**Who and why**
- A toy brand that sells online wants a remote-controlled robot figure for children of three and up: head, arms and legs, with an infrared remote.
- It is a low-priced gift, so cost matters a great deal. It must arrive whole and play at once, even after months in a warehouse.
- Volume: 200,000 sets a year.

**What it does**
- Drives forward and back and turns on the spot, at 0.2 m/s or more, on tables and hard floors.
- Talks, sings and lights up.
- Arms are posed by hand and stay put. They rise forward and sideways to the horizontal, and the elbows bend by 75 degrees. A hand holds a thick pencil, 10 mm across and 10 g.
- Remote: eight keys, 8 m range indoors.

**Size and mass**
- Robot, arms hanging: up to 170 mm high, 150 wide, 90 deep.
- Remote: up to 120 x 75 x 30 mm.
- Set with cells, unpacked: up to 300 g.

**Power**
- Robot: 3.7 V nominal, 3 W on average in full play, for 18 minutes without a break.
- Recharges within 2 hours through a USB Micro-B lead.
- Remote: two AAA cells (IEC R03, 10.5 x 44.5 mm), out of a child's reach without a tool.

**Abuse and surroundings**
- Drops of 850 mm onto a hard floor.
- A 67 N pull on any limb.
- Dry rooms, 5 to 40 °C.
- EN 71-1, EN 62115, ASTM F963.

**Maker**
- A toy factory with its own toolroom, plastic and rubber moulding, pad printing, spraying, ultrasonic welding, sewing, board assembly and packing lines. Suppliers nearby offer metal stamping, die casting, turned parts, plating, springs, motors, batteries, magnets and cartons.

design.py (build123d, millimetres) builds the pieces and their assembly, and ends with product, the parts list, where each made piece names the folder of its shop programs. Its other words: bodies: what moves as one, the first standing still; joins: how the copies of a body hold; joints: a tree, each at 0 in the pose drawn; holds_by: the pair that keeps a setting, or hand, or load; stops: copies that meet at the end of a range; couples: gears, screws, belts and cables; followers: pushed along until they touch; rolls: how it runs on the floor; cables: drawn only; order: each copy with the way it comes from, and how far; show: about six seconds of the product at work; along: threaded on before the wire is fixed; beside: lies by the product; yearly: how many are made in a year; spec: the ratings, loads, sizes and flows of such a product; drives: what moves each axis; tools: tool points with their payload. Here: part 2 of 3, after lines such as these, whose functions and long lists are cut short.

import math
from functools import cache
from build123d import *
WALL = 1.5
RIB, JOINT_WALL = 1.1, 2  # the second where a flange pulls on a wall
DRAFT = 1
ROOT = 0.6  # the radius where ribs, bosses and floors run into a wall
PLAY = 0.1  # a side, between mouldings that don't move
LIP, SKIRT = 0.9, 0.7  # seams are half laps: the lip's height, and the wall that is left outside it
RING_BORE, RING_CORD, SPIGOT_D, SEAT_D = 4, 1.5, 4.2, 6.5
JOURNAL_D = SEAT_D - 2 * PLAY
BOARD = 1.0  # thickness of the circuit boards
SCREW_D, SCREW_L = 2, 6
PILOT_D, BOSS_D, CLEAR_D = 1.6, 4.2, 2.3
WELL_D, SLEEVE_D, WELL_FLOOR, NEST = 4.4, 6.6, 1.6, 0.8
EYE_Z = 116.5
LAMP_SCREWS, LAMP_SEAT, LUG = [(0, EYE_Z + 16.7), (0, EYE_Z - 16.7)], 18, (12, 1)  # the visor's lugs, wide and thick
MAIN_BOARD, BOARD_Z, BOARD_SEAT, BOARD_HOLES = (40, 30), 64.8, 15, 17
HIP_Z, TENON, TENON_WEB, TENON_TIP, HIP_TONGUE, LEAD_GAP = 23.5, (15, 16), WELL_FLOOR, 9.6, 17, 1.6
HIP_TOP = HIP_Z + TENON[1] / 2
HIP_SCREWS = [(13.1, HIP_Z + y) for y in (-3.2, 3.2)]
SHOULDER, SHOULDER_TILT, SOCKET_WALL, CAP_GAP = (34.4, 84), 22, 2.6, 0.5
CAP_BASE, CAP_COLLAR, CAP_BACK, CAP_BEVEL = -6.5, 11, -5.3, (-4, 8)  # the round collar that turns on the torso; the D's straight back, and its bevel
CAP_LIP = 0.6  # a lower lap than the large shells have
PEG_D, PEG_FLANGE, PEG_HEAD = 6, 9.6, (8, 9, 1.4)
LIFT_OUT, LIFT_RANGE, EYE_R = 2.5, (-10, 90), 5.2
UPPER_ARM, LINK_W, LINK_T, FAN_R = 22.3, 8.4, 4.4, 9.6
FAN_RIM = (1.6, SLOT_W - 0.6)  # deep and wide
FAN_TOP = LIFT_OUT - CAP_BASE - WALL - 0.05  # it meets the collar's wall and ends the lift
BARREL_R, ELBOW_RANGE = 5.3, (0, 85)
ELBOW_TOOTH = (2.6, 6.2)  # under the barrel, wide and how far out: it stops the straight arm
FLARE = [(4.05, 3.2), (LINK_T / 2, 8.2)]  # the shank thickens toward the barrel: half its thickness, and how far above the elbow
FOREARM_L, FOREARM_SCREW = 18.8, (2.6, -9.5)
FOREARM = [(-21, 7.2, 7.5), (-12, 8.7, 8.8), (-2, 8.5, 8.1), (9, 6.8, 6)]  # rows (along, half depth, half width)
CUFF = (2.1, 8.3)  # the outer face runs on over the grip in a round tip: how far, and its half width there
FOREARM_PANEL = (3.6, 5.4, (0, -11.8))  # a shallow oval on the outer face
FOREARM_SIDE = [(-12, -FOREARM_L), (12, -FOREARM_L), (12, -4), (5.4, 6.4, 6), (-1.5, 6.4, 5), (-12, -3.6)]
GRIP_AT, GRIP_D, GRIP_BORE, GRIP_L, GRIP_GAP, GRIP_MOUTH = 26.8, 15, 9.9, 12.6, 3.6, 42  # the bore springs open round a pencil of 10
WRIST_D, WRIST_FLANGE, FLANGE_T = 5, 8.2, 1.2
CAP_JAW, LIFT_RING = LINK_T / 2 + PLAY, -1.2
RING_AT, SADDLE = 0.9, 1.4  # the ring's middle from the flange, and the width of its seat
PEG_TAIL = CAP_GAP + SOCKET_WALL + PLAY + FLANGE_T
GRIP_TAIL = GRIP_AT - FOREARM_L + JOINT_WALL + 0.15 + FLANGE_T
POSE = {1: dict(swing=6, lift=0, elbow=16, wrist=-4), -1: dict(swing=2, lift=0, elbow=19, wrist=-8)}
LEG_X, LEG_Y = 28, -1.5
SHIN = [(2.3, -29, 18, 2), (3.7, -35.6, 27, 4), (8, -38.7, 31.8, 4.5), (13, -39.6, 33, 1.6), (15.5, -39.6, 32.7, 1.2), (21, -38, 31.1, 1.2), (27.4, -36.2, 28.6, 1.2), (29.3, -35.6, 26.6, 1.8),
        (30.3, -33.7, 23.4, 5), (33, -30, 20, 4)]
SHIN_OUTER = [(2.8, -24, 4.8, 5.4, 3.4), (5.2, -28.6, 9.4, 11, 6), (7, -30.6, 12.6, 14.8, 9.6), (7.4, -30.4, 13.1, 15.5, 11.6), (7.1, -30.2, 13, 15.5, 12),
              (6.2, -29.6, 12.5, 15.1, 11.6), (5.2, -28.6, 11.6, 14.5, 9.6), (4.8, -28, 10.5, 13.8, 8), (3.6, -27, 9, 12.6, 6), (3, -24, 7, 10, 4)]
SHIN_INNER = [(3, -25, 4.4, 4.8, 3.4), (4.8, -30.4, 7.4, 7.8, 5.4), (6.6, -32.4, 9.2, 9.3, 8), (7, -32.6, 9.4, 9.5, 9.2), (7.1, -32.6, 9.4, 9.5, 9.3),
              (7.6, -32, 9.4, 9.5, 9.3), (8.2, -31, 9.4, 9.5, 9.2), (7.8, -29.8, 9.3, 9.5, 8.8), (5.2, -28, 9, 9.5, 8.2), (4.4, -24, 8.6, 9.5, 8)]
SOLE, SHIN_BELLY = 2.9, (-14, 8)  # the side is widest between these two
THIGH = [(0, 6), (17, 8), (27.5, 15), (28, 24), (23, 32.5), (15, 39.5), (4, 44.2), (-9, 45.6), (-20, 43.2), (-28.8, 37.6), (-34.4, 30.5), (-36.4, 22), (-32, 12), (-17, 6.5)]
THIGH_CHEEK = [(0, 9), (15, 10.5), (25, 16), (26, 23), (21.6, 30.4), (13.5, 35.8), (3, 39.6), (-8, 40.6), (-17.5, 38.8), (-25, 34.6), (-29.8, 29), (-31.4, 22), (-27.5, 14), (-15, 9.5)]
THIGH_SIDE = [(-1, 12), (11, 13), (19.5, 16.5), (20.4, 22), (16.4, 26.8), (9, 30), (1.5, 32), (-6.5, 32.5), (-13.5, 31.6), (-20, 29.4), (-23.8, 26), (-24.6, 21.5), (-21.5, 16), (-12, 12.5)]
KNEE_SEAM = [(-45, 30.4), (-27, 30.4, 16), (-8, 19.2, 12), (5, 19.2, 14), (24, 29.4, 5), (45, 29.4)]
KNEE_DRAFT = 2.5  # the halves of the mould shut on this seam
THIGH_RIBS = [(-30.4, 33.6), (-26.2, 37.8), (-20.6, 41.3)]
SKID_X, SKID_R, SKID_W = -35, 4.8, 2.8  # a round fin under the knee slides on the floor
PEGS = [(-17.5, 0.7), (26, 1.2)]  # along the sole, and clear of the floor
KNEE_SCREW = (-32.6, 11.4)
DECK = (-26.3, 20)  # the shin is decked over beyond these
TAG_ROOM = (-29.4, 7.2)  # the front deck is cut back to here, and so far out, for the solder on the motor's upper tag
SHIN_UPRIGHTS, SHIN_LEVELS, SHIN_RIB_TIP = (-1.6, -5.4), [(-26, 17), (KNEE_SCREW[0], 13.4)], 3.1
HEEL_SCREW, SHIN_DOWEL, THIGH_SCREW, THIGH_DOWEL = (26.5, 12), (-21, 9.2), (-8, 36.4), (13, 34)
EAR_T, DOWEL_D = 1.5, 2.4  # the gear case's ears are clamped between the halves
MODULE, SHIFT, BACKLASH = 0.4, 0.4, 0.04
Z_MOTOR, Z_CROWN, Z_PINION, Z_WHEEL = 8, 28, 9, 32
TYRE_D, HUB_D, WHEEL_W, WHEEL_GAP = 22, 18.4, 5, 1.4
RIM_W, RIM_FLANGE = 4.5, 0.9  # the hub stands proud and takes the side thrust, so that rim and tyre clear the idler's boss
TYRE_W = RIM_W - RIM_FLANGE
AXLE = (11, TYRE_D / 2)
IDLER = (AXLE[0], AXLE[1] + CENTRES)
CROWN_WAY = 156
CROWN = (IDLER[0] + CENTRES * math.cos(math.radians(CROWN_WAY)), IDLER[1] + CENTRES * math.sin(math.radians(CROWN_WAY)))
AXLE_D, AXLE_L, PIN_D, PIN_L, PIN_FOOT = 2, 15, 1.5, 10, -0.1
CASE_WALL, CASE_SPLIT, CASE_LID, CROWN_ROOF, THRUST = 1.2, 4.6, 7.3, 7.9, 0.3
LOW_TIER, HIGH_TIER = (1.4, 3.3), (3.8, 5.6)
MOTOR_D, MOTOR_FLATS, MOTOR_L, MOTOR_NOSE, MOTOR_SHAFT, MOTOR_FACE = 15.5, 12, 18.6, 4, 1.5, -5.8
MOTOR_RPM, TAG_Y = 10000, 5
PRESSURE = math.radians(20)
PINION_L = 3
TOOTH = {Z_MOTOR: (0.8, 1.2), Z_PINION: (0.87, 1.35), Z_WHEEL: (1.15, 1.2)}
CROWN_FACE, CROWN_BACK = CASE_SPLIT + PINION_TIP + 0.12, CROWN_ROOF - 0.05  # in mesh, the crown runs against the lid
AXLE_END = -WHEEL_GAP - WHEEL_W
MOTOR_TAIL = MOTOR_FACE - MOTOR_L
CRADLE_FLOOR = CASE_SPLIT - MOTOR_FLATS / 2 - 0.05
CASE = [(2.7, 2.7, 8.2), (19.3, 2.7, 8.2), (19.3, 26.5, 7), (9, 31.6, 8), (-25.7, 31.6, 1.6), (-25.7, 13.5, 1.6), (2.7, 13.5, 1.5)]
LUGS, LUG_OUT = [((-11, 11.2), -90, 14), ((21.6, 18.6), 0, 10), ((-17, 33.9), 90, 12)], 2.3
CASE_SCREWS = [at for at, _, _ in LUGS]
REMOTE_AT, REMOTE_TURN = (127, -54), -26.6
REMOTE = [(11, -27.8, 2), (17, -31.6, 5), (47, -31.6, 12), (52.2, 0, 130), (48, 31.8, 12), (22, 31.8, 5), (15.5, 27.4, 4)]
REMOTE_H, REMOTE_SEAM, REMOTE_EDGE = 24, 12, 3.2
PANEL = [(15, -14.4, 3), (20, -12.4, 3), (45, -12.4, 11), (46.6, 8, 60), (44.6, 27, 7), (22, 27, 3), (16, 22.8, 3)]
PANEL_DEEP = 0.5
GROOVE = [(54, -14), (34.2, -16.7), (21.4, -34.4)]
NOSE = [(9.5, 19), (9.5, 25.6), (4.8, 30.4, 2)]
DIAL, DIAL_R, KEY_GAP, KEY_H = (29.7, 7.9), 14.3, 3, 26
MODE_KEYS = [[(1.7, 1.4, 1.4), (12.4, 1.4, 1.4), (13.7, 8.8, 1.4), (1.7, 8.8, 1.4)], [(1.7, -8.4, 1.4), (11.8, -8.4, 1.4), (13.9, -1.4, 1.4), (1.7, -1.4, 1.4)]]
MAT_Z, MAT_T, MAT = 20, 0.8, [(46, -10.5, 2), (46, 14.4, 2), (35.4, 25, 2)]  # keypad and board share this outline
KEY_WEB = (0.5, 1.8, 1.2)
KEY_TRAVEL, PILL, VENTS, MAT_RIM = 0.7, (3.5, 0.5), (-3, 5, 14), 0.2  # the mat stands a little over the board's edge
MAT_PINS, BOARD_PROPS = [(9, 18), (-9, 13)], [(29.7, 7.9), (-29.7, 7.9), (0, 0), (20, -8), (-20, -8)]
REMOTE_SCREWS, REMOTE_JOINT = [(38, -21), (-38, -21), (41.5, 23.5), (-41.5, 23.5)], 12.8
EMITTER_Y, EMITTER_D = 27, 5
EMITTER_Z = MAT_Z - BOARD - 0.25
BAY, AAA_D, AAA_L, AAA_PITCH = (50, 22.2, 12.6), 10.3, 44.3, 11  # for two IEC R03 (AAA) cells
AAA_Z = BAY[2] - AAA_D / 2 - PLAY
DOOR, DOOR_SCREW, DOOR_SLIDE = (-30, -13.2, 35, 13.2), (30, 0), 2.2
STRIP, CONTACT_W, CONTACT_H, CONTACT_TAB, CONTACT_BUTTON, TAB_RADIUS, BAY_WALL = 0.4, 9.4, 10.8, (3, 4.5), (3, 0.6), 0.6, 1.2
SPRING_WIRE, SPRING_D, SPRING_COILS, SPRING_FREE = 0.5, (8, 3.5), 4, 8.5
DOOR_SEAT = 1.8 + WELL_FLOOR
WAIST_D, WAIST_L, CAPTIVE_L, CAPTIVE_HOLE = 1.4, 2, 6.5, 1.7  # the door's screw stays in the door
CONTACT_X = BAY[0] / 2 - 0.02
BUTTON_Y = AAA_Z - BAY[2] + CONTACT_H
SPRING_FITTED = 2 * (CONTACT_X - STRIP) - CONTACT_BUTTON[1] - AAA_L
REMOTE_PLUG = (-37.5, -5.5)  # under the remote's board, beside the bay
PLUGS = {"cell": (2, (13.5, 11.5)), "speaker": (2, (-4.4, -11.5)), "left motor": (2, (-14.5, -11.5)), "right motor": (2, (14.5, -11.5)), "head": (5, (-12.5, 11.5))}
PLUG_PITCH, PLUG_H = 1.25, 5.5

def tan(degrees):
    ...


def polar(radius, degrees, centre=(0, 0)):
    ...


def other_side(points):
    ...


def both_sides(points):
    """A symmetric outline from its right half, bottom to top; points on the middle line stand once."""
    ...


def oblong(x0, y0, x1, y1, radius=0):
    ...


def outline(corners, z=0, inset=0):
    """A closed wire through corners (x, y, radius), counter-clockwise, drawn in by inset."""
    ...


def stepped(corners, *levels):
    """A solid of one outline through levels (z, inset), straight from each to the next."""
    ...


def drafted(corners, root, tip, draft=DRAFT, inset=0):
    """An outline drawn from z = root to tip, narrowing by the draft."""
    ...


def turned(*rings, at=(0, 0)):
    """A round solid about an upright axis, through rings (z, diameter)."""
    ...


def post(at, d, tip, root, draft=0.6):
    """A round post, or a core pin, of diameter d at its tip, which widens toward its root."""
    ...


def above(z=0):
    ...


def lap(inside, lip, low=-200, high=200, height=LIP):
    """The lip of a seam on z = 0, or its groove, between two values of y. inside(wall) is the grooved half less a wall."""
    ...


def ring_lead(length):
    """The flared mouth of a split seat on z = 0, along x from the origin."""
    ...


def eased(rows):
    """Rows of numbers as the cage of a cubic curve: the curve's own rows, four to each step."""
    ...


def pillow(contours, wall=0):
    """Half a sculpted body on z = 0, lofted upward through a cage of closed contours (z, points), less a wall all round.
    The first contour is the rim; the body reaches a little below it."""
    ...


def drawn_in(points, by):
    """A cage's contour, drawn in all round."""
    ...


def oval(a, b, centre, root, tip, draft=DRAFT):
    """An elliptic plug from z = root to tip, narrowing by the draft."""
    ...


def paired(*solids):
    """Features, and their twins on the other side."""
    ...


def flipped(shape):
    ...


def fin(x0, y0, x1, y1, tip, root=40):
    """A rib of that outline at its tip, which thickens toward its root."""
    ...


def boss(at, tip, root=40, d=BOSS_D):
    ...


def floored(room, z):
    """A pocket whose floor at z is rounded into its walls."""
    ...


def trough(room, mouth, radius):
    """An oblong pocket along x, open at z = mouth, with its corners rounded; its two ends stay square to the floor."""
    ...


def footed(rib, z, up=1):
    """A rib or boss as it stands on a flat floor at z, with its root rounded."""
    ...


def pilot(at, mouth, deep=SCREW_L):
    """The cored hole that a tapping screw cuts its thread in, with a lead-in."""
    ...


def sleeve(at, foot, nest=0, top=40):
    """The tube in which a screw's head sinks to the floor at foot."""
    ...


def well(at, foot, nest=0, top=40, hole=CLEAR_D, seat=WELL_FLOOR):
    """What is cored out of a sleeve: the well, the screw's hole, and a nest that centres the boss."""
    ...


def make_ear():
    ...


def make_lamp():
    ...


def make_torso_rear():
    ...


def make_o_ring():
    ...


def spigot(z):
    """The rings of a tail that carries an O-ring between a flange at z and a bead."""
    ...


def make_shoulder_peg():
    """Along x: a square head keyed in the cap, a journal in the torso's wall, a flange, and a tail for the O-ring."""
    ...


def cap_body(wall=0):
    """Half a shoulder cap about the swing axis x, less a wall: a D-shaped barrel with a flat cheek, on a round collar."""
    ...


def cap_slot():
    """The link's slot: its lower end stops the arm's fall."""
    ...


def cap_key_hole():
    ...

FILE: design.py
def cap_half(front):
    hinge, cheek, pad = (LIFT_OUT, 0), CAP_JAW, PEG_HEAD[0] / 2
    with BuildPart() as cap:
        add(cap_body() & above())
        add(lap(cap_body, front, height=CAP_LIP), mode=Mode.ADD if front else Mode.SUBTRACT)
        with BuildPart(mode=Mode.SUBTRACT):
            add(cap_body(WALL))
            add(boss(hinge, cheek, 12, SLEEVE_D + 0.2), mode=Mode.SUBTRACT)
            add(fin(CAP_BASE, -pad, CAP_BASE + JOINT_WALL - 0.05, pad, -1, 12), mode=Mode.SUBTRACT)  # bears the peg's head
            add([fin(LIFT_OUT - x, -y, LIFT_OUT + x, y, cheek, 12) for x, y in ((4.3, 0.5), (0.5, 4.3))], mode=Mode.SUBTRACT)  # guide the link's eye
        add([cap_slot() - post(hinge, 9, -2, 4), cap_key_hole()], mode=Mode.SUBTRACT)
        if front:
            add(turned((cheek, JOURNAL_D), (LIFT_RING + RING_AT + 0.25, JOURNAL_D), (LIFT_RING + RING_AT, JOURNAL_D - 0.5), (LIFT_RING + RING_AT, SPIGOT_D), (0.25 - cheek, SPIGOT_D), (-cheek, SPIGOT_D - 0.5), at=hinge))
            add(pilot(hinge, -cheek, 12.6), mode=Mode.SUBTRACT)
        else:
            add(well(hinge, cheek, top=14), mode=Mode.SUBTRACT)
    return cap.part


@cache
def make_left_cap_front():
    return cap_half(True)


@cache
def make_right_cap_rear():
    return cap_half(False)


def make_right_cap_front():
    return mirror(make_left_cap_front(), Plane.XY)


def make_left_cap_rear():
    return mirror(make_right_cap_rear(), Plane.XY)


def elbow_bore():
    """Through the link's barrel: the two mouths, in which the forearm's pins turn."""
    w, d = LINK_W / 2, SEAT_D
    return Pos(0, -UPPER_ARM) * Rot(0, 90, 0) * turned((-w - 6, d + 0.6), (-w, d + 0.6), (0.3 - w, d), (w - 0.3, d), (w, d + 0.6), (w + 6, d + 0.6))


def make_upper_arm():
    """A fan whose rim fills the cap's slot, a shank, and the elbow's barrel across its end."""
    w = LINK_W / 2
    with BuildPart() as link:
        with BuildSketch():
            with BuildLine():
                tip = (math.sqrt(FAN_R ** 2 - FAN_TOP ** 2), FAN_TOP)
                Polyline(polar(FAN_R, -80), (0, 0), (w, 0), (w, FAN_TOP), tip)
                ThreePointArc(tip, (FAN_R, 0), polar(FAN_R, -80))
            make_face()
        extrude(amount=FAN_RIM[1] / 2, both=True)
        with BuildSketch(Plane.XY.offset(LINK_T / 2), Plane.XY.offset(-FAN_RIM[1] / 2)):
            Circle(FAN_R - FAN_RIM[0])
        extrude(amount=(FAN_RIM[1] - LINK_T) / 2, mode=Mode.SUBTRACT)
        with BuildSketch():
            Circle(EYE_R)
            Rectangle(LINK_W, UPPER_ARM, align=(Align.CENTER, Align.MAX))
        extrude(amount=LINK_T / 2, both=True)
        with BuildSketch(Plane.ZY.shift_origin((0, -UPPER_ARM, 0))):
            Circle(BARREL_R)
            Polygon(*both_sides(FLARE), align=None)
            Rectangle(*ELBOW_TOOTH, align=(Align.CENTER, Align.MAX))
        extrude(amount=w, both=True)
        add([elbow_bore(), bore(SEAT_D, -LINK_T / 2, LINK_T / 2)], mode=Mode.SUBTRACT)
    return link.part


def forearm_body(wall=0, outer=False):
    """Half a forearm below the elbow at the origin, x backward, less a wall: an eight-sided barrel."""
    wires, length, cuff = [], FOREARM_L + CUFF[0], (*FOREARM[0][:2], CUFF[1])
    for y, depth, width in [cuff, *FOREARM[1:]] if outer else FOREARM:
        side = [(depth + 0.1, -4), (depth - 0.15, width - 2.7, 2.4), (depth - 2.9, width, 2.4)]
        wires.append(Plane.XZ * outline(both_sides(side), -y, wall))
    side = drafted(FOREARM_SIDE, -3, 12, DRAFT, wall - 0.05)
    if outer and not wall:
        side += drafted(both_sides([(2.2, -length, 3), (6.4, 2 - FOREARM_L)]), 6, 12) - grip_sweep()
        side += drafted(oblong(-4.5, -FOREARM_L - 0.02, 4.5, 1 - FOREARM_L), -1, 7, -0.6)  # the wall under it leans the core's way
    return Solid.make_loft(wires) & side


def grip_sweep():
    """The room that the grip turns in, under the cuff."""
    return Pos(0, -FOREARM_L) * Rot(90, 0, 0) * turned((-1, 11.8), (1, 13.3), (3, 15.9))


def elbow_notch():
    """The link's way: its front end stops the bent arm."""
    flank, bent = [*FLARE, (LINK_T / 2, 14)], Rot(0, 0, ELBOW_RANGE[1])
    front = [tuple((bent * Pos(-x, y)).position)[:2] for x, y in flank[::-1]]
    return drafted([*[(x + 0.25, y) for x, y in flank], (-14, 14), *front], -1, LINK_W / 2 + 0.15, 3, -0.3)


def wrist_bore():
    journal = Rot(-90, 0, 0) * turned((-3, WRIST_D + 2 * PLAY), (JOINT_WALL + 0.5, WRIST_D + 2 * PLAY), (JOINT_WALL + 0.5, SEAT_D), (JOINT_WALL + 3.5, SEAT_D))
    return Pos(0, -FOREARM_L) * (journal + Rot(0, 0, 90) * Pos(JOINT_WALL + 0.7, 0) * ring_lead(2.6))


def barrel_room():
    return turned((-1, 2 * BARREL_R + 0.55), (LINK_W / 2 + 0.15, 2 * BARREL_R + 0.4))


def forearm_half(outer):
    cheek, saddle = LINK_W / 2 + 0.15, GRIP_TAIL - GRIP_AT + 0.25
    with BuildPart() as arm:
        add(forearm_body(0, outer) & above())
        if outer:
            add(oval(*FOREARM_PANEL, 6, 12, -3) - forearm_body(0.3, outer), mode=Mode.SUBTRACT)
        with BuildPart(mode=Mode.SUBTRACT):
            add(forearm_body(WALL, outer))
            add([post((0, 0), JOURNAL_D + 2.4, cheek, 12), fin(-10, saddle, 10, saddle + SADDLE, -1, 12)], mode=Mode.SUBTRACT)
            add(fin(-10, -FOREARM_L, 10, JOINT_WALL - FOREARM_L - 0.05, -1, 12), mode=Mode.SUBTRACT)
            add(fin(-10, -ELBOW_TOOTH[1] - 0.6, -ELBOW_TOOTH[0] / 2 - 0.07, -BARREL_R + 0.1, -1, 12), mode=Mode.SUBTRACT)  # meets the link's tooth
            add(boss(FOREARM_SCREW, -NEST, 12) if outer else sleeve(FOREARM_SCREW, NEST, NEST, 12), mode=Mode.SUBTRACT)
        add([elbow_notch(), wrist_bore(), barrel_room()], mode=Mode.SUBTRACT)
        tip = [(RING_AT, SPIGOT_D), (0.35 - RING_AT, SPIGOT_D), (PLAY - RING_AT, SPIGOT_D - 0.5)] if outer else []
        add(turned((cheek, JOURNAL_D), (RING_AT + 0.3, JOURNAL_D), (RING_AT, JOURNAL_D - 0.6), *tip))
        add(post((0, 0), 2, 6.2, -1), mode=Mode.SUBTRACT)
        if outer:
            add(post(FOREARM_SCREW, BOSS_D, -NEST, 0))
            add(pilot(FOREARM_SCREW, -NEST, 7.6), mode=Mode.SUBTRACT)
        else:
            add(well(FOREARM_SCREW, NEST, NEST, 12), mode=Mode.SUBTRACT)
    return arm.part


@cache
def make_left_forearm_outer():
    return forearm_half(True)


@cache
def make_right_forearm_inner():
    return forearm_half(False)


def make_right_forearm_outer():
    return mirror(make_left_forearm_outer(), Plane.XY)


def make_left_forearm_inner():
    return mirror(make_right_forearm_inner(), Plane.XY)


def make_grip():
    """A slit tube along z, with a flanged stem that turns in the forearm's end wall."""
    half, wall = GRIP_L / 2, GRIP_AT - FOREARM_L
    with BuildPart() as grip:
        add(turned((-half, GRIP_D - 1.4), (0.6 - half, GRIP_D - 0.25), (0, GRIP_D), (half - 0.6, GRIP_D - 0.25), (half, GRIP_D - 1.4)))
        stem = [(6, 9), (wall - 0.15, 7.4), (wall - 0.15, WRIST_D), (GRIP_TAIL - FLANGE_T, WRIST_D), (GRIP_TAIL - FLANGE_T, WRIST_FLANGE), (GRIP_TAIL, WRIST_FLANGE), *spigot(GRIP_TAIL)]
        add(Rot(-90, 0, 0) * turned(*stem))
        add(turned((-half, GRIP_BORE + 1), (0.4 - half, GRIP_BORE + 0.2), (0, GRIP_BORE), (half - 0.4, GRIP_BORE + 0.2), (half, GRIP_BORE + 1)), mode=Mode.SUBTRACT)
        add(Rot(0, 0, -GRIP_MOUTH) * stepped(oblong(-GRIP_GAP / 2, -9, GRIP_GAP / 2, -2), (-7, -0.12), (0, 0), (7, -0.12)), mode=Mode.SUBTRACT)
    return grip.part


# ---------------------------------------------------------------- legs
def bulge(points, centre, z, top):
    """The contours of a gently domed side, from its edge at z to its top."""
    return [(top - (top - z) * share ** 2, [(centre[0] + (x - centre[0]) * share, centre[1] + (y - centre[1]) * share) for x, y in points]) for share in (1, 0.6, 0.3, 0.1)]


@cache
def shin_skin(outer, wall=0):
    """Half a shin less a wall, lofted upward: the knee's front, its facet, the side and the heel. The top rounds in toward the thigh."""
    rows, wires, lean = eased([[*seam, *half] for seam, half in zip(SHIN, SHIN_OUTER if outer else SHIN_INNER)]), [], tan(1.5)
    for k, (y, knee, heel, crease, front, x, z, middle, rear) in enumerate(rows):
        low, high = rows[max(k - 1, 0)], rows[min(k + 1, len(rows) - 1)]
        slope = max(math.atan2(high[-2] - low[-2], high[0] - low[0]), 0)
        plan = [(heel + 4 * lean, -4), (heel - rear * lean, rear, 0.8 * rear), (SHIN_BELLY[1], middle + 0.02, 20), (SHIN_BELLY[0], middle + 0.01, 60), (x, z, 4),
                (knee + front * lean, front, max(crease, wall + 0.6)), (knee - 4 * lean, -4)]
        wires.append(Plane.XZ * outline(plan, -y - wall * math.sin(slope), wall * math.cos(slope)))
    return Solid.make_loft(wires) & drafted(oblong(-45, SOLE + wall, 45, 40), -2, 17)


@cache
def thigh_skin(outer, wall=0):
    rise = [(z, drawn_in(THIGH, by)) for z, by in (((0, 0), (2, 0.06), (4.5, 0.6)) if outer else ((0, 0), (2, 0.06), (4.5, 0.5), (7.6, 2.2), (9.2, 5), (9.5, 8)))]
    return pillow(rise + ([(9.2, THIGH_CHEEK), *bulge(THIGH_SIDE, (-3, 21), 13, 14.6)] if outer else []), wall)


def over_knee():
    """All above the seam between shin and thigh."""
    return drafted([*KNEE_SEAM, (45, 60), (-45, 60)], -2, 17, -KNEE_DRAFT, 0.1)


def tongue(half, top, more):
    """The inner shin rises in a tongue that carries the hip's tenon; the thigh is cut out round it."""
    return drafted(oblong(-LEG_Y - half, 12, half - LEG_Y, top), -2, 11, KNEE_DRAFT, -more - 0.45)


def over_shin(outer):
    return over_knee() if outer else over_knee() - tongue(HIP_TONGUE / 2, HIP_TOP + 0.3, 0)


def tenon():
    """It has its named sizes where the screws pass."""
    (w, h), web, root = (size / 2 for size in TENON), TENON_WEB / 2, 8.6
    side = [(w, -h), (w, JOINT_WALL - h), (web, JOINT_WALL - h, 0.5), (web, h - JOINT_WALL, 0.5), (w, h - JOINT_WALL), (w, h)]
    return Pos(-LEG_Y, HIP_Z) * drafted(both_sides(side), root, LEG_X - TENON_TIP, 0.6, (root - LEG_X + HIP_SCREWS[0][0]) * tan(0.6))


def tenon_holes(length=TENON_WEB + 0.6):
    return [Pos(-LEG_Y - TENON_WEB / 2 - 0.3, z, LEG_X - x) * Rot(0, 90, 0) * turned((0, CLEAR_D), (length, CLEAR_D)) for x, z in HIP_SCREWS]


def tag_room():
    x, z = TAG_ROOM
    return drafted(oblong(x, 25, DECK[0] + 3, 33), z, -2, -3)


def decks():
    """They close the shin's top before and behind the thigh."""
    (front, rear), knee, heel = DECK, KNEE_SEAM[0][1], KNEE_SEAM[-1][1]
    before = [(-45, knee - 1.3), (front - 4, knee - 1.3), (front, knee - 2.3), (front, 40), (-45, 40)]
    behind = [(rear, heel - 4), (rear + 4.5, heel - 1.3), (45, heel - 1.3), (45, 40), (rear, 40)]
    return [drafted(corners, -2, 17, -KNEE_DRAFT) for corners in (before, behind)]


def under_knee():
    return drafted([(-45, -9), (45, -9), *KNEE_SEAM[::-1]], -2, 17, KNEE_DRAFT, -0.18)


def sole_window(outer):
    """For the gear case's nose, or for the wheel."""
    half, deep = (6.3, CASE_LID + 0.2) if outer else (10.2, WHEEL_GAP + WHEEL_W + 0.5)
    return drafted(oblong(AXLE[0] - half, -1, AXLE[0] + half, 7), deep, -1, -3)


def leg_posts(outer, screw, dowel):
    """The two posts of a leg's half between which the gear case's ears are clamped."""
    if outer:
        return [boss(screw, 0, 20), boss(screw, EAR_T, 20, 5.2), post(dowel, 3.4, EAR_T, 20)]
    return [sleeve(screw, 0, top=20), post(dowel, 4.6, 0, 20)]


def leg_dowel(at):
    return turned((EAR_T, DOWEL_D), (-2.2, DOWEL_D), (-2.5, DOWEL_D - 0.6), at=at)


def leg_holes(outer, screws, dowel):
    return [pilot(at, 0, 8.6) for at in screws] if outer else [*[well(at, 0, top=20) for at in screws], post(dowel, DOWEL_D + 0.05, 7, -1)]


def skid():
    """Each half of the shin carries half the fin's width."""
    with BuildPart() as fin:
        with Locations((SKID_X, SKID_R)):
            Cone(SKID_R, SKID_R - SKID_W / 2 * tan(2), SKID_W / 2, align=(Align.CENTER, Align.CENTER, Align.MIN))
        fillet(fin.edges().group_by(Axis.Z)[-1], 0.8)
    return fin.part


def shin_half(outer):
    side = SHIN_INNER[-1][3]  # the inner half's flat, beside the pelvis
    with BuildPart() as shin:
        add(shin_skin(outer) & above())
        add([stepped(oblong(x - 3.6, clear, x + 3.6, 10, 3.4), (0, 0), (1.4, 0.05), (2.3, 0.8)) for x, clear in PEGS])
        add(skid())
        with BuildPart(mode=Mode.SUBTRACT):
            add(shin_skin(outer, WALL))
            add([*leg_posts(outer, HEEL_SCREW, SHIN_DOWEL), *decks()], mode=Mode.SUBTRACT)
            add(boss(KNEE_SCREW, 0, 20) if outer else sleeve(KNEE_SCREW, 0, top=20), mode=Mode.SUBTRACT)
            if not outer:
                ribs = [fin(x - RIB / 2, 2, x + RIB / 2, HIP_TOP - JOINT_WALL, SHIN_RIB_TIP, 20) for x in SHIN_UPRIGHTS]
                ribs += [fin(x, y - RIB / 2, SHIN_UPRIGHTS[0], y + RIB / 2, SHIN_RIB_TIP, 20) for x, y in SHIN_LEVELS]
                add([footed(rib, side - WALL + 0.08, -1) for rib in ribs], mode=Mode.SUBTRACT)
        add([over_shin(outer), sole_window(outer)], mode=Mode.SUBTRACT)
        if outer:
            add(leg_dowel(SHIN_DOWEL))
            add(tag_room(), mode=Mode.SUBTRACT)
        else:
            add([tenon(), footed(tenon(), side - 0.12) & tongue(HIP_TONGUE / 2, HIP_TOP + 0.3, -0.05)])
            add(tenon_holes(), mode=Mode.SUBTRACT)
        add(leg_holes(outer, (KNEE_SCREW, HEEL_SCREW), SHIN_DOWEL), mode=Mode.SUBTRACT)
    return shin.part


def thigh_half(outer):
    with BuildPart() as thigh:
        add(thigh_skin(outer) & above())
        add([turned((0, 2.6), (2.2, 2.5), (3.1, 1.2), at=at) for at in THIGH_RIBS])
        with BuildPart(mode=Mode.SUBTRACT):
            add(thigh_skin(outer, WALL))
            add(leg_posts(outer, THIGH_SCREW, THIGH_DOWEL), mode=Mode.SUBTRACT)
        if outer:
            add(leg_dowel(THIGH_DOWEL))
        add([under_knee(), *leg_holes(outer, [THIGH_SCREW], THIGH_DOWEL)], mode=Mode.SUBTRACT)
        if not outer:
            add([tongue(HIP_TONGUE / 2, HIP_TOP + 0.3, 0.15), tongue(1.5, HIP_TOP + LEAD_GAP, PLAY)], mode=Mode.SUBTRACT)  # the second for the motor's leads
    return thigh.part


@cache
def make_left_shin_outer():
    return shin_half(True)


@cache
def make_right_shin_inner():
    return shin_half(False)


def make_right_shin_outer():
    return mirror(make_left_shin_outer(), Plane.XY)


def make_left_shin_inner():
    return mirror(make_right_shin_inner(), Plane.XY)


@cache
def make_left_thigh_outer():
    return thigh_half(True)


@cache
def make_right_thigh_inner():
    return thigh_half(False)


def make_right_thigh_outer():
    return mirror(make_left_thigh_outer(), Plane.XY)


def make_left_thigh_inner():
    return mirror(make_right_thigh_inner(), Plane.XY)


# ---------------------------------------------------------------- wheel drive


def tooth_angle(teeth, shift, radius):
    """Half the angle of an involute tooth at that radius."""
    pitch = MODULE * teeth / 2
    there = math.acos(min(pitch * math.cos(PRESSURE) / radius, 1))
    return (math.pi / 2 + 2 * shift * math.tan(PRESSURE)) / teeth - BACKLASH / (2 * pitch) + math.tan(PRESSURE) - PRESSURE - math.tan(there) + there


def spur(teeth, shift, low, high):
    """A spur gear with a tooth on +x; pinions have shortened tips."""
    pitch = MODULE * teeth / 2
    root, tip = pitch + MODULE * (shift - TOOTH[teeth][1]), pitch + MODULE * (shift + TOOTH[teeth][0])
    flank = [(r, math.degrees(tooth_angle(teeth, shift, r))) for r in (root, (root + tip) / 2, tip)]
    edges = []
    for k in range(teeth):
        middle = 360 * k / teeth
        rising, falling = [polar(r, middle - a) for r, a in flank], [polar(r, middle + a) for r, a in flank[::-1]]
        edges += [Edge.make_three_point_arc(*rising), Edge.make_line(rising[2], falling[0]), Edge.make_three_point_arc(*falling),
                  Edge.make_line(falling[2], polar(root, middle + 360 / teeth - flank[0][1]))]
    return Pos(0, 0, low) * Solid.extrude(Face(Wire(edges)), (0, 0, high - low))


def bore(d, low, high):
    return turned((low, d + 0.4), (low + 0.2, d), (high - 0.2, d), (high, d + 0.4))


def blind(at, d, mouth, floor):
    return turned((mouth, d + 0.5), (mouth + math.copysign(0.25, floor - mouth), d), (floor, d), at=at)


def make_motor_pinion():
    with BuildPart() as pinion:
        add(spur(Z_MOTOR, SHIFT, 0, PINION_L))
        add(bore(MOTOR_SHAFT - 0.04, 0, PINION_L), mode=Mode.SUBTRACT)
    return pinion.part


def crown_section(radius):
    """A crown tooth's section: the rack that the motor's pinion rolls on at that radius."""
    rolling = radius * Z_MOTOR / Z_CROWN
    slope = math.tan(math.acos(MODULE * Z_MOTOR / 2 * math.cos(PRESSURE) / rolling))
    pitch = math.pi * radius / Z_CROWN
    half = lambda z: min(pitch - rolling * tooth_angle(Z_MOTOR, SHIFT, rolling) - BACKLASH + (z - CASE_SPLIT - rolling) * slope, pitch - 0.16)
    tip = CASE_SPLIT + MODULE * (Z_MOTOR / 2 + SHIFT - 0.9)
    return Wire.make_polygon([(radius, way * half(z), z) for way, z in ((-1, tip), (1, tip), (1, CROWN_FACE + 0.05), (-1, CROWN_FACE + 0.05))])


def make_crown_gear():
    with BuildPart() as gear:
        add(turned((CROWN_FACE, 13), (CROWN_BACK, 13)))
        add(spur(Z_PINION, SHIFT, LOW_TIER[0], CROWN_FACE))
        tooth = Solid.make_loft([crown_section(r) for r in (5.35, 6.35)], ruled=True)
        with PolarLocations(0, Z_CROWN):
            add(tooth)
        add(bore(PIN_D + 0.1, LOW_TIER[0], CROWN_BACK), mode=Mode.SUBTRACT)
    return gear.part


def make_idler_gear():
    with BuildPart() as gear:
        add(spur(Z_WHEEL, -SHIFT, *HIGH_TIER))
        add(spur(Z_PINION, SHIFT, LOW_TIER[0], HIGH_TIER[0]))
        add(bore(PIN_D + 0.1, LOW_TIER[0], HIGH_TIER[1]), mode=Mode.SUBTRACT)
    return gear.part


def make_axle_gear():
    with BuildPart() as gear:
        add(spur(Z_WHEEL, -SHIFT, *LOW_TIER))
        add(bore(AXLE_D - 0.04, *LOW_TIER), mode=Mode.SUBTRACT)
    return gear.part


def make_axle():
    """Knurled where the wheel and the gear are pressed on."""
    with BuildPart() as axle:
        Cylinder(AXLE_D / 2, AXLE_L, align=(Align.CENTER, Align.CENTER, Align.MIN))
        chamfer(axle.edges().filter_by(GeomType.CIRCLE), 0.3)
    return axle.part


def make_wheel():
    r = HUB_D / 2
    with BuildPart() as wheel:
        with BuildSketch(Plane.XZ):
            Polygon((0, 0), (r + 0.9, 0), (r + 0.9, RIM_FLANGE), (r, RIM_FLANGE), (r - 0.04, RIM_W - 0.3), (r - 0.3, RIM_W), (r - 1.2, RIM_W), (r - 1.3, 1.3), (2.4, 1.3), (2.3, WHEEL_W), (0, WHEEL_W), align=None)
        revolve(axis=Axis.Z)
        add(bore(AXLE_D - 0.03, 0, WHEEL_W), mode=Mode.SUBTRACT)
    return wheel.part


def make_tyre():
    with BuildPart() as tyre:
        Cylinder(TYRE_D / 2, TYRE_W, align=(Align.CENTER, Align.CENTER, Align.MIN))
        fillet(tyre.edges().filter_by(GeomType.CIRCLE), 0.6)
        Hole(HUB_D / 2 - 0.25)
    return tyre.part


CRADLE = oblong(MOTOR_TAIL - PLAY, CROWN[1] - MOTOR_D / 2 - PLAY, MOTOR_FACE + PLAY, CROWN[1] + MOTOR_D / 2 + PLAY, 0.4)
GEAR_ROOM = [*CASE[:4], (MOTOR_FACE + 0.1, CASE[3][1], 1.6), (MOTOR_FACE + 0.1, CASE[6][1], 1.6), CASE[6]]
CASE_EARS = [(HEEL_SCREW, BOSS_D + 0.25, (18.6, 12)), (SHIN_DOWEL, DOWEL_D + 0.1, (-21, 14.2)), (THIGH_SCREW, BOSS_D + 0.25, (-8, 31)), (THIGH_DOWEL, DOWEL_D + 0.1, (11.2, 29.8))]


def motor_seats():
    """Half-round seats for the motor's two bearing bosses, and slots for its tags."""
    along = Pos(0, CROWN[1], CASE_SPLIT) * Rot(0, 90, 0)
    return [along * turned((MOTOR_TAIL - 4, MOTOR_NOSE + 0.05), (MOTOR_FACE + 1.6, MOTOR_NOSE + 0.05)),
            *[along * turned((MOTOR_TAIL - 4, 2.2), (MOTOR_TAIL + 0.5, 2.2), at=(0, y)) for y in (-TAG_Y, TAG_Y)]]

@cache
def make_left_gear_case():
    """The deep half: it carries the pins and the motor, and the four ears that tie shin and thigh together."""
    with BuildPart() as case:
        add(drafted(CASE, 0, CASE_SPLIT, inset=-0.08))
        add(drafted(CRADLE, 0, CRADLE_FLOOR - CASE_WALL, inset=0.15 - CASE_WALL))
        add([post(at, BOSS_D + 0.8, CASE_SPLIT, 0, 1) for at in CASE_SCREWS])
        add([Pos(*at) * Rot(0, 0, way) * fin(-LUG_OUT - 0.6, -1.5, 0, 1.5, CASE_SPLIT, 0) for at, way, _ in LUGS])
        add([post(at, AXLE_D + 2, 0.2 - WHEEL_GAP, 0, 2) for at in (AXLE, IDLER, CROWN)])
        with BuildSketch():
            for at, hole, root in CASE_EARS:
                way = Vector(at) - Vector(root)
                with Locations(Pos(Vector(at) - way / 2) * Rot(0, 0, math.degrees(math.atan2(way.Y, way.X)))):
                    Rectangle(way.length, hole + 2.6)
                with Locations(at):
                    Circle(hole / 2 + 1.4)
                    Circle(hole / 2, mode=Mode.SUBTRACT)
        extrude(amount=EAR_T)
        add([floored(drafted(GEAR_ROOM, CASE_SPLIT, CASE_WALL, inset=CASE_WALL), CASE_WALL), trough(drafted([corner[:2] for corner in CRADLE], CASE_SPLIT, CRADLE_FLOOR, 0.6), CASE_SPLIT, 0.4)], mode=Mode.SUBTRACT)
        add([*motor_seats(), bore(AXLE_D + 0.1, 0.2 - WHEEL_GAP, CASE_WALL).moved(Pos(*AXLE))], mode=Mode.SUBTRACT)
        add([blind(at, PIN_D + 0.05, CASE_WALL, PIN_FOOT - 0.05) for at in (IDLER, CROWN)] + [pilot(at, CASE_SPLIT, -4.7) for at in CASE_SCREWS], mode=Mode.SUBTRACT)
    return case.part


# The lid's blind bearings: place, diameter, floor and mouth
LID_BEARINGS = [(AXLE, AXLE_D + 0.1, AXLE_END + AXLE_L + 0.2, CASE_LID - CASE_WALL), (IDLER, PIN_D + 0.05, PIN_FOOT + PIN_L + PLAY, HIGH_TIER[1] + 0.2),
                (CROWN, PIN_D + 0.05, PIN_FOOT + PIN_L + PLAY, CROWN_ROOF)]


def lid_rooms():
    """For the spur gears, the crown gear, the motor and its pinion, and the shafts' ends."""
    thrust = [post(at, PIN_D + 1.5, mouth, 12) for at, _, _, mouth in LID_BEARINGS[1:]]
    return [drafted(GEAR_ROOM, CASE_SPLIT, CASE_LID - CASE_WALL, inset=CASE_WALL) - thrust[0], post(CROWN, 13.7, CROWN_ROOF + THRUST, CASE_SPLIT, 1) - thrust,
            drafted(CRADLE, CASE_SPLIT, CASE_LID + 1, 3, -0.14), drafted(oblong(MOTOR_FACE + 1.35, CROWN[1] - 2.5, CROWN[0] - 4, CROWN[1] + 2.5), CASE_SPLIT, CASE_LID - 0.25),
            *motor_seats(), *[blind(at, d, mouth, floor) for at, d, floor, mouth in LID_BEARINGS]]


@cache
def make_left_gear_lid():
    with BuildPart() as lid:
        add(drafted(CASE, CASE_SPLIT, CASE_LID))
        add(post(CROWN, 16, CROWN_ROOF + THRUST + CASE_WALL, CASE_SPLIT, 1))
        saddles = ((MOTOR_TAIL - CASE_WALL, MOTOR_TAIL - 0.15), (MOTOR_FACE + 0.15, MOTOR_FACE + 2.8))
        add([drafted(oblong(x0, CROWN[1] - 3.7, x1, CROWN[1] + 3.7), CASE_SPLIT, CASE_LID + 0.9) for x0, x1 in saddles])
        add([post(at, d + 2.2, floor + 1, CASE_LID - 0.5, 2) for at, d, floor, _ in LID_BEARINGS])
        add([Pos(*at) * Rot(0, 0, way - 90) * drafted(both_sides([(root / 2, -LUG_OUT - 0.6), (2.4, SLEEVE_D / 2, 2.8)]), CASE_SPLIT, CASE_LID - 0.6) for at, way, root in LUGS])
        add(lid_rooms(), mode=Mode.SUBTRACT)
        add([well(at, CASE_SPLIT, top=12) for at in CASE_SCREWS], mode=Mode.SUBTRACT)
    return lid.part


def make_right_gear_case():
    return mirror(make_left_gear_case(), Plane.XY)


def make_right_gear_lid():
    return mirror(make_left_gear_lid(), Plane.XY)


def make_motor():
    """A flat can of the 030 size: its face on z = 0, its flats across x, two solder tags at its tail."""
    with BuildPart() as motor:
        with BuildSketch():
            Circle(MOTOR_D / 2)
            Rectangle(MOTOR_FLATS, MOTOR_D, mode=Mode.INTERSECT)
        extrude(amount=-MOTOR_L)
        add(turned((-MOTOR_L - 1.3, MOTOR_NOSE), (1.3, MOTOR_NOSE)))
        with Locations(*[(0, y, -MOTOR_L - 1.5) for y in (-TAG_Y, TAG_Y)]):
            Box(1.6, 0.3, 3)
        add(turned((-MOTOR_L, MOTOR_SHAFT + 0.06), (2, MOTOR_SHAFT + 0.06)), mode=Mode.SUBTRACT)
        add(turned((2 - MOTOR_L, 10.2), (-2, 10.2)), mode=Mode.SUBTRACT)
    return motor.part


def make_motor_rotor():
    with BuildPart() as rotor:
        add(turned((0.2 - MOTOR_L, MOTOR_SHAFT), (2.1 - MOTOR_L, MOTOR_SHAFT), (2.1 - MOTOR_L, 9.8), (-2.1, 9.8), (-2.1, MOTOR_SHAFT), (1.6 + PINION_L, MOTOR_SHAFT)))
    return rotor.part


def make_suppressor():
    """A ceramic disc with its leads spread to the motor's tags."""
    with BuildPart() as capacitor:
        Cylinder(1.8, 1.6)
        Cylinder(0.25, 2 * TAG_Y - 0.3, rotation=(90, 0, 0))
    return capacitor.part


def make_gear_pin():
    with BuildPart() as pin:
        Cylinder(PIN_D / 2, PIN_L, align=(Align.CENTER, Align.CENTER, Align.MIN))
        chamfer(pin.edges().filter_by(GeomType.CIRCLE), 0.15)
    return pin.part


def make_screw(captive=False):
    length, neck = (CAPTIVE_L, [(-WAIST_L, SCREW_D), (-WAIST_L, WAIST_D), (0, WAIST_D)]) if captive else (SCREW_L, [(0, SCREW_D)])
    with BuildPart() as screw:
        add(turned((-length, 0.4), (1.6 - length, SCREW_D), *neck, (0, 3.8), (0.96, 3.8), (1.66, 2.6)))
        with Locations((0, 0, 1.66)):
            Box(2, 0.5, 2, mode=Mode.SUBTRACT)
            Box(0.5, 2, 2, mode=Mode.SUBTRACT)
    return screw.part


def make_plug(ways):
    """A keyed wire-to-board plug in its upright socket."""
    with BuildPart() as plug:
        Box(PLUG_PITCH * (ways - 1) + 3, 3.2, 4.2, align=(Align.CENTER, Align.CENTER, Align.MIN))
        with Locations((0, 0.2, 0)):
            Box(PLUG_PITCH * (ways - 1) + 2, 2.4, PLUG_H, align=(Align.CENTER, Align.CENTER, Align.MIN))
    return plug.part


# ---------------------------------------------------------------- remote
def key_outlines():
    """Four half-round direction keys and four mode keys."""
    def half_round(centre, way):
        reach, lip = DIAL_R / math.cos(math.radians(21)), math.degrees(math.asin(KEY_GAP / 2 / DIAL_R))
        arc = [(*polar(reach, way + a, centre), DIAL_R - (1 if abs(a) < 30 else 5)) for a in (-63, -21, 21, 63)]
        return [(*polar(DIAL_R, way + lip - 90, centre), 1.4), *arc, (*polar(DIAL_R, way + 90 - lip, centre), 1.4)]

    left, right = (-DIAL[0], DIAL[1]), DIAL
    return [half_round(left, 90), half_round(left, 270), half_round(right, 180), half_round(right, 0), *MODE_KEYS, *map(other_side, MODE_KEYS)]


def key_middles():
    dials = [polar(7.2, way, (side * DIAL[0], DIAL[1])) for side, way in ((-1, 90), (-1, 270), (1, 180), (1, 0))]
    return dials + [(side * 7.4, (key[0][1] + key[2][1]) / 2) for side in (1, -1) for key in MODE_KEYS]


def remote_hump(wall=0):
    """The top shell's body less a wall."""
    with BuildPart() as hump:
        add(drafted(both_sides(REMOTE), REMOTE_SEAM - wall, REMOTE_H - wall, inset=wall * (1 - tan(DRAFT))))
        fillet(hump.edges().group_by(Axis.Z)[-1], REMOTE_EDGE - wall)
    return hump.part


def remote_lap(lip):
    return Pos(0, 0, REMOTE_SEAM) * drafted(both_sides(REMOTE), -0.2 if lip else -1, LIP if lip else LIP + 0.2, inset=SKIRT + PLAY * lip)


def emitter_stop(tip, root):
    """A rib close behind the emitter's flange: one in each shell takes a blow on its tip off the solder."""
    return fin(-EMITTER_D / 2, EMITTER_Y - 1.7, EMITTER_D / 2, EMITTER_Y - PLAY, tip, root)


def remote_nose(wall=0):
    return stepped(both_sides(NOSE), (REMOTE_SEAM - wall, wall), (REMOTE_H - 2.2 - wall * 0.6, wall + 0.2), (REMOTE_H - 1 - wall * 0.8, wall + 1))


EMITTER_PLACE = Pos(0, EMITTER_Y, EMITTER_Z) * Rot(-90, 0, 0)


def emitter_slot():
    """Open to the seam; the bottom shell's tongue closes it."""
    r = EMITTER_D / 2 + PLAY
    return Pos(0, EMITTER_Y + 1, 0) * Rot(90, 0, 0) * stepped([(-r - 0.55, REMOTE_SEAM - 1), (r + 0.55, REMOTE_SEAM - 1), (r, EMITTER_Z + r, r - 0.1), (-r, EMITTER_Z + r, r - 0.1)], (-4, 0), (0, 0))


def make_remote_top():
    keys, floor = key_outlines(), REMOTE_H - PANEL_DEEP - WALL
    groove = [*GROOVE[::-1], *[(x + dx, y - dy) for (x, y), (dx, dy) in zip(GROOVE, ((0, 0.9), (0.5, 0.85), (1.1, 0)))]][::-1]
    with BuildPart() as top:
        add([remote_hump(), remote_nose()])
        add(drafted(both_sides(PANEL), REMOTE_H + 0.1, REMOTE_H - PANEL_DEEP, 35, -0.3), mode=Mode.SUBTRACT)
        add(paired(drafted(groove, REMOTE_H + 1, REMOTE_SEAM - 1, 0.6) - remote_hump(0.35)), mode=Mode.SUBTRACT)
        add(remote_lap(False), mode=Mode.SUBTRACT)
        with BuildPart(mode=Mode.SUBTRACT):
            add([remote_hump(WALL), remote_nose(WALL)])
            add(emitter_stop(EMITTER_Z + 0.5, REMOTE_H), mode=Mode.SUBTRACT)
            add(drafted(both_sides(PANEL), floor, REMOTE_H, -DRAFT, 0.3), mode=Mode.SUBTRACT)
            add([boss(at, REMOTE_JOINT, 30) for at in REMOTE_SCREWS], mode=Mode.SUBTRACT)
            add([turned((MAT_Z - BOARD - 1, 1.6), (MAT_Z - BOARD - 0.6, 2.2), (MAT_Z + MAT_T - 0.1, 2.2), (MAT_Z + MAT_T - 0.1, 3.6), (REMOTE_H, 3.7), at=at) for at in MAT_PINS], mode=Mode.SUBTRACT)
            add([post((side * x, y), 2, MAT_Z + MAT_T - 0.1, REMOTE_H) for side in (1, -1) for x, y in ((18, -7.5), (42, -6.5))], mode=Mode.SUBTRACT)  # hold the keypad down
        add([emitter_slot(), *[drafted(key, floor - 0.1, REMOTE_H, inset=-0.25) for key in keys], *[pilot(at, REMOTE_JOINT, 10) for at in REMOTE_SCREWS]], mode=Mode.SUBTRACT)
    return top.part


def remote_tub(wall=0):
    return stepped(both_sides(REMOTE), (REMOTE_SEAM + wall, wall), (REMOTE_SEAM - 1.6 + wall * 0.35, wall + 0.05), (1.3 + wall * 0.85, 6.8 + wall * 0.7), (wall, 8.8 + wall * 0.3))


def bay_rooms(wall=0):
    """The cells' bay, the door's recess, and the pocket for the door's screw seat."""
    (length, width, deep), (x0, y0, x1, y1), (x, y) = BAY, DOOR, DOOR_SCREW
    return [trough(drafted(oblong(-length / 2, -width / 2, length / 2, width / 2), deep + wall, -1, -0.6, -wall), -1, ROOT + wall),
            drafted(oblong(x0, y0, x1 + DOOR_SLIDE, y1, 2), WALL + wall, -1, -DRAFT, -PLAY - wall),
            floored(drafted(oblong(x - 3.9, y - 3.9, x + 3.9 + DOOR_SLIDE, y + 3.9, 3.3), DOOR_SEAT + wall, -1, -DRAFT, -PLAY - wall), DOOR_SEAT + wall)]


def hook_slot():
    return drafted(oblong(DOOR[0] - PLAY, -5.2, DOOR[0] + 1.4 + DOOR_SLIDE, 5.2), 4, -1)


def hook_room():
    return drafted(oblong(DOOR[0] - 2.4, -5.2, DOOR[0], 5.2), 4, WALL)


def make_remote_bottom():
    r, y, (bay, recess, seat) = EMITTER_D / 2, NOSE[-1][1], bay_rooms(BAY_WALL)
    with BuildPart() as bottom:
        add([remote_tub(), remote_lap(True)])
        add(stepped(both_sides(NOSE), (REMOTE_SEAM, 0), (REMOTE_SEAM - 1.3, 0.05), (REMOTE_SEAM - 4.6, 2.6)))
        with BuildPart(mode=Mode.SUBTRACT):
            add(remote_tub(WALL))
            add(stepped(both_sides(NOSE), (REMOTE_SEAM + 1.2, WALL), (REMOTE_SEAM - 0.8, WALL + 0.05), (REMOTE_SEAM - 2.8, WALL + 1.6)))
            add([footed(post(at, SLEEVE_D, REMOTE_JOINT + NEST, 0), WALL) for at in REMOTE_SCREWS], mode=Mode.SUBTRACT)
        add([footed(recess, WALL), footed(bay, WALL + BAY_WALL), footed(seat, WALL + BAY_WALL), footed(post(DOOR_SCREW, BOSS_D, DOOR_SEAT + 6, 0), DOOR_SEAT + BAY_WALL)])
        add([post(at, SLEEVE_D, REMOTE_JOINT + NEST, REMOTE_SEAM) for at in REMOTE_SCREWS])
        add([footed(post(at, 3, MAT_Z - BOARD, 2), BAY[2] + BAY_WALL) if abs(at[0]) < BAY[0] / 2 else post(at, 3, MAT_Z - BOARD, 2) for at in BOARD_PROPS])
        tongue = Solid.make_loft([outline(oblong(-w, y - WALL, w, y - 0.2), z, less) for w, z, less in ((r + 0.5, REMOTE_SEAM - 0.5, 0), (r + 0.2, EMITTER_Z - 1.2, 0.07))], ruled=True)
        add(tongue - EMITTER_PLACE * turned((0, EMITTER_D + 2 * PLAY), (9, EMITTER_D + 2 * PLAY)))
        add([emitter_stop(EMITTER_Z - 0.5, REMOTE_SEAM - 3), fin(-RIB / 2, EMITTER_Y - 8, RIB / 2, EMITTER_Y - 1, EMITTER_Z - 2, 0) & (remote_tub(WALL / 2) + above(REMOTE_SEAM - 2))])
        add([*bay_rooms(), hook_slot(), hook_room()], mode=Mode.SUBTRACT)
        add(footed(drafted(oblong(-15, -RIB / 2, 15, RIB / 2), BAY[2] - 3, BAY[2], -6), BAY[2], -1))  # parts the two cells
        add([pilot(DOOR_SCREW, DOOR_SEAT + PLAY, 6), *[flipped(well(at, -REMOTE_JOINT, NEST, 1)) for at in REMOTE_SCREWS]], mode=Mode.SUBTRACT)
        add(tab_slots(), mode=Mode.SUBTRACT)
    return bottom.part


def tab_slots():
    """Through the bay's roof: they grip the edges of the contacts' tabs."""
    w = CONTACT_TAB[0] / 2 - 0.02
    return [drafted(oblong(min(side * BAY[0] / 2, side * (BAY[0] / 2 - 1)), y - w, max(side * BAY[0] / 2, side * (BAY[0] / 2 - 1)), y + w), BAY[2] - 0.1, BAY[2] + 1.3, 0) for side in (1, -1) for y in (-AAA_PITCH / 2, AAA_PITCH / 2)]


def make_battery_door():
    x0 = DOOR[0]
    with BuildPart() as door:
        add(drafted(oblong(*DOOR, 2), WALL - PLAY, 0))
        add(post(DOOR_SCREW, SLEEVE_D, DOOR_SEAT, 1))
        add([fin(-18, y - RIB / 2, 18, y + RIB / 2, AAA_Z - AAA_D / 2 - 0.2, 1) for y in (-AAA_PITCH / 2, AAA_PITCH / 2)])  # keep the cells on their contacts
        with BuildSketch(Plane.XZ):
            Polygon((x0, 1), (x0 + 1.2, 1), (x0 + 1.2, 2.8), (x0 - 2, 2.8), (x0 - 2, 1.9), (x0 - 1.6, WALL + PLAY), (x0, WALL + PLAY), align=None)
        extrude(amount=5, both=True)
        add(flipped(well(DOOR_SCREW, -DOOR_SEAT, top=1, hole=CAPTIVE_HOLE)), mode=Mode.SUBTRACT)
    return door.part


def under_key(key, more=0):
    """The room under a key and its web."""
    thick, out, rise = KEY_WEB
    inset = thick * math.hypot(out, rise) / rise - more
    return stepped(key, (MAT_Z, inset - out - 0.02), (MAT_Z + MAT_T, inset - out), (MAT_Z + MAT_T + rise + more, inset + more))


def vents(more=0):
    """Grooves under the mat, which let the air out from under a key."""
    return [drafted(oblong(-50, y - 0.6, 50, y + 0.6), MAT_Z - 0.1, MAT_Z + 0.3 + more, 5, -more) for y in VENTS]


def make_keypad():
    """Eight keys on shallow conical webs; in a post under each a carbon pill is moulded in."""
    keys, (_, out, rise), pill = key_outlines(), KEY_WEB, MAT_Z + KEY_TRAVEL
    with BuildPart() as mat:
        add(stepped(both_sides(MAT), (MAT_Z, -MAT_RIM), (MAT_Z + MAT_T, -MAT_RIM)))
        add([stepped(key, (MAT_Z + MAT_T, -out), (MAT_Z + MAT_T + rise, 0), (KEY_H - 0.9, 0.08), (KEY_H - 0.3, 0.4), (KEY_H, 1.1)) for key in keys])
        add([under_key(key) - post(at, PILL[0] + 1.1, pill + PLAY, KEY_H) for key, at in zip(keys, key_middles())], mode=Mode.SUBTRACT)
        add([turned((pill, PILL[0]), (pill + PILL[1], PILL[0]), at=at) for at in key_middles()], mode=Mode.SUBTRACT)
        add([*vents(), *[turned((MAT_Z, 2.1), (MAT_Z + MAT_T, 2.1), at=at) for at in MAT_PINS]], mode=Mode.SUBTRACT)
    return mat.part


def make_carbon_pill():
    with BuildPart() as pill:
        Cylinder(PILL[0] / 2, PILL[1], align=(Align.CENTER, Align.CENTER, Align.MIN))
    return pill.part


def make_remote_board():
    with BuildPart() as board:
        with BuildSketch():
            add(Face(outline(both_sides(MAT))))
            with Locations(*MAT_PINS):
                Circle(1.2, mode=Mode.SUBTRACT)
        extrude(amount=BOARD)
    return board.part


def make_emitter():
    r = EMITTER_D / 2
    with BuildPart() as lamp:
        add(turned((0, 5.8), (1, 5.8), (1, EMITTER_D), (8.6 - r, EMITTER_D)))
        with Locations((0, 0, 8.6 - r)):
            Sphere(r)
        with Locations((-1.27, 0, -2), (1.27, 0, -2)):
            Box(0.5, 0.5, 4)
    return lamp.part


def make_aaa_cell():
    with BuildPart() as cell:
        add(turned((0, 9.5), (0.5, AAA_D), (42.6, AAA_D), (43.1, 9.5), (43.1, 3.7), (AAA_L, 3.7)))
    return cell.part


def contact(places, fitted=True):
    """A plate on z = 0 with an embossed button and a tab for each cell; once fitted, the tab is folded over the bay's wall."""
    reach = max(places) + CONTACT_W / 2
    with BuildPart() as plate:
        with BuildSketch():
            RectangleRounded(2 * reach, CONTACT_H, 0.5, align=(Align.CENTER, Align.MIN))
            with Locations(*[(x, CONTACT_H) for x in places]):
                Rectangle(CONTACT_TAB[0], BAY_WALL if fitted else CONTACT_TAB[1], align=(Align.CENTER, Align.MIN))
        extrude(amount=STRIP)
        d, h = CONTACT_BUTTON
        add([turned((STRIP, d + 2 * h), (STRIP + h, d), at=(x, BUTTON_Y)) for x in places])
        add([turned((0, d + 2 * h), (h, d), at=(x, BUTTON_Y)) for x in places], mode=Mode.SUBTRACT)
        fold, foot = (CONTACT_H + BAY_WALL, -TAB_RADIUS), CONTACT_TAB[1] - BAY_WALL - math.pi / 2 * (TAB_RADIUS + STRIP / 2)
        under, over = ([polar(r, a, fold) for a in (90, 45, 0)] for r in (TAB_RADIUS, TAB_RADIUS + STRIP))
        for x in places if fitted else []:
            with BuildSketch(Plane.YZ.offset(x)):
                with BuildLine():
                    ThreePointArc(*over)
                    Polyline(over[2], polar(foot, -90, over[2]), polar(foot, -90, under[2]), under[2])
                    ThreePointArc(*under[::-1])
                    Line(under[0], over[0])
                make_face()
            extrude(amount=CONTACT_TAB[0] / 2, both=True)
    return plate.part


def make_cell_spring():
    """As fitted, with half a flat turn at each end."""
    (base, tip), seat = ((d - SPRING_WIRE) / 2 for d in SPRING_D), 0.4 * SPRING_WIRE
    turns = [k / 8 - 0.5 for k in range(8 * SPRING_COILS + 9)]
    shares = [min(max(turn / SPRING_COILS, 0), 1) for turn in turns]
    with BuildPart() as spring:
        with BuildLine():
            coil = Spline(*[(*polar(base + (tip - base) * share, 360 * turn), seat + (SPRING_FITTED - 2 * seat) * share) for turn, share in zip(turns, shares)])
        with BuildSketch(Plane(coil @ 0, z_dir=coil % 0)):
            Circle(SPRING_WIRE / 2)
        sweep()
        add(turned((0, 2 * SPRING_D[0]), (SPRING_FITTED, 2 * SPRING_D[0])), mode=Mode.INTERSECT)
    return spring.part


def make_cell_contact():
    return contact([0])


def make_bridge_contact():
    return contact([-AAA_PITCH / 2, AAA_PITCH / 2])


# ---------------------------------------------------------------- where the pieces sit
SIDES = {1: "left", -1: "right"}
FORWARD, BACKWARD = Plane.XZ.location, Plane((0, 0, 0), x_dir=(-1, 0, 0), z_dir=(0, 1, 0)).location
OUTWARD = {1: FORWARD, -1: BACKWARD}  # x points away from the body
ACROSS = Plane.YZ.location
OVER = Rot(180, 0, 0)
REMOTE_PLACE = Pos(*REMOTE_AT) * Rot(0, 0, REMOTE_TURN)
MAIN_PLACE = BACKWARD * Pos(0, BOARD_Z, BOARD_SEAT - BOARD)
HEAD_PLACE = FORWARD * Pos(0, EYE_Z, LAMP_SEAT - LUG[1] - BOARD)


def shoulder(side):
    return Pos(side * SHOULDER[0], 0, SHOULDER[1]) * Rot(0, -side * SHOULDER_TILT, 0) * Rot(-POSE[side]["swing"], 0, 0)


def lift(side):
    return shoulder(side) * Pos(side * LIFT_OUT, 0, 0) * Rot(0, -side * POSE[side]["lift"], 0)


def elbow(side):
    return lift(side) * Pos(0, 0, -UPPER_ARM) * Rot(-POSE[side]["elbow"], 0, 0)


def grip(side):
    return elbow(side) * Pos(0, 0, -GRIP_AT) * Rot(0, 0, side * POSE[side]["wrist"])


def ring_places(side):
    """The O-rings of swing, lift, elbow and wrist."""
    return [shoulder(side) * Pos(side * (CAP_BASE - PEG_TAIL - RING_AT), 0, 0) * ACROSS, lift(side) * FORWARD * Pos(0, 0, LIFT_RING),
            elbow(side) * ACROSS, grip(side) * Pos(0, 0, GRIP_TAIL + RING_AT)]


def leg(side, at=(0, 0), z=0, turn=0):
    """A place in a leg, z outward from its seam; the right leg is the left one's mirror image."""
    return Pos(side * LEG_X, LEG_Y, 0) * ACROSS * Pos(*at, side * z) * Rot(0, 0, turn) * Rot(0 if side > 0 else 180, 0, 0)


def leg_shell(side):
    return Pos(side * LEG_X, LEG_Y, 0) * ACROSS


def meshed(turn, way):
    """How a pinion stands that meshes with a wheel at that turn, and lies that way from it."""
    return way + 180 + 180 / Z_PINION - (turn - way) * Z_WHEEL / Z_PINION


IDLER_TURN = meshed(0, 90)
CROWN_TURN = meshed(IDLER_TURN, CROWN_WAY)
MOTOR_TURN = 180 / Z_MOTOR + (CROWN_TURN - 180) * Z_CROWN / Z_MOTOR


def motor(side, along=0, turn=0):
    return leg_shell(side) * Pos(MOTOR_FACE + along, CROWN[1], side * CASE_SPLIT) * Rot(side * turn, 0, 0) * Plane((0, 0, 0), x_dir=(0, 0, side), z_dir=(1, 0, 0)).location


def plug(name):
    return MAIN_PLACE * Pos(*PLUGS[name][1]) * OVER


def remote_plug():
    return REMOTE_PLACE * Pos(*REMOTE_PLUG, MAT_Z - BOARD) * OVER


def cell_contact(side, y=0):
    return REMOTE_PLACE * Plane((side * CONTACT_X, y, BAY[2] - CONTACT_H), x_dir=(0, -side, 0), z_dir=(-side, 0, 0)).location


def aaa(side):
    return REMOTE_PLACE * Pos(side * (STRIP + SPRING_FITTED - CONTACT_X), side * AAA_PITCH / 2, AAA_Z) * Rot(0, side * 90, 0)


if __name__ == "__main__":
    screw, ear, pin = make_screw(), make_ear(), make_gear_pin()
    peg, upper_arm, hand = make_shoulder_peg(), make_upper_arm(), make_grip()
    can, rotor, pinion, suppressor = make_motor(), make_motor_rotor(), make_motor_pinion(), make_suppressor()
    crown_gear, idler_gear, axle_gear, axle, wheel, tyre = make_crown_gear(), make_idler_gear(), make_axle_gear(), make_axle(), make_wheel(), make_tyre()
    two_way_plug, single_contact, aaa_cell, o_ring = make_plug(2), make_cell_contact(), make_aaa_cell(), make_o_ring()
    cell_spring, pill, lamp = make_cell_spring(), make_carbon_pill(), make_lamp()
    assembly = Compound(children=[
        BACKWARD * make_torso_rear(),  # Torso rear-1
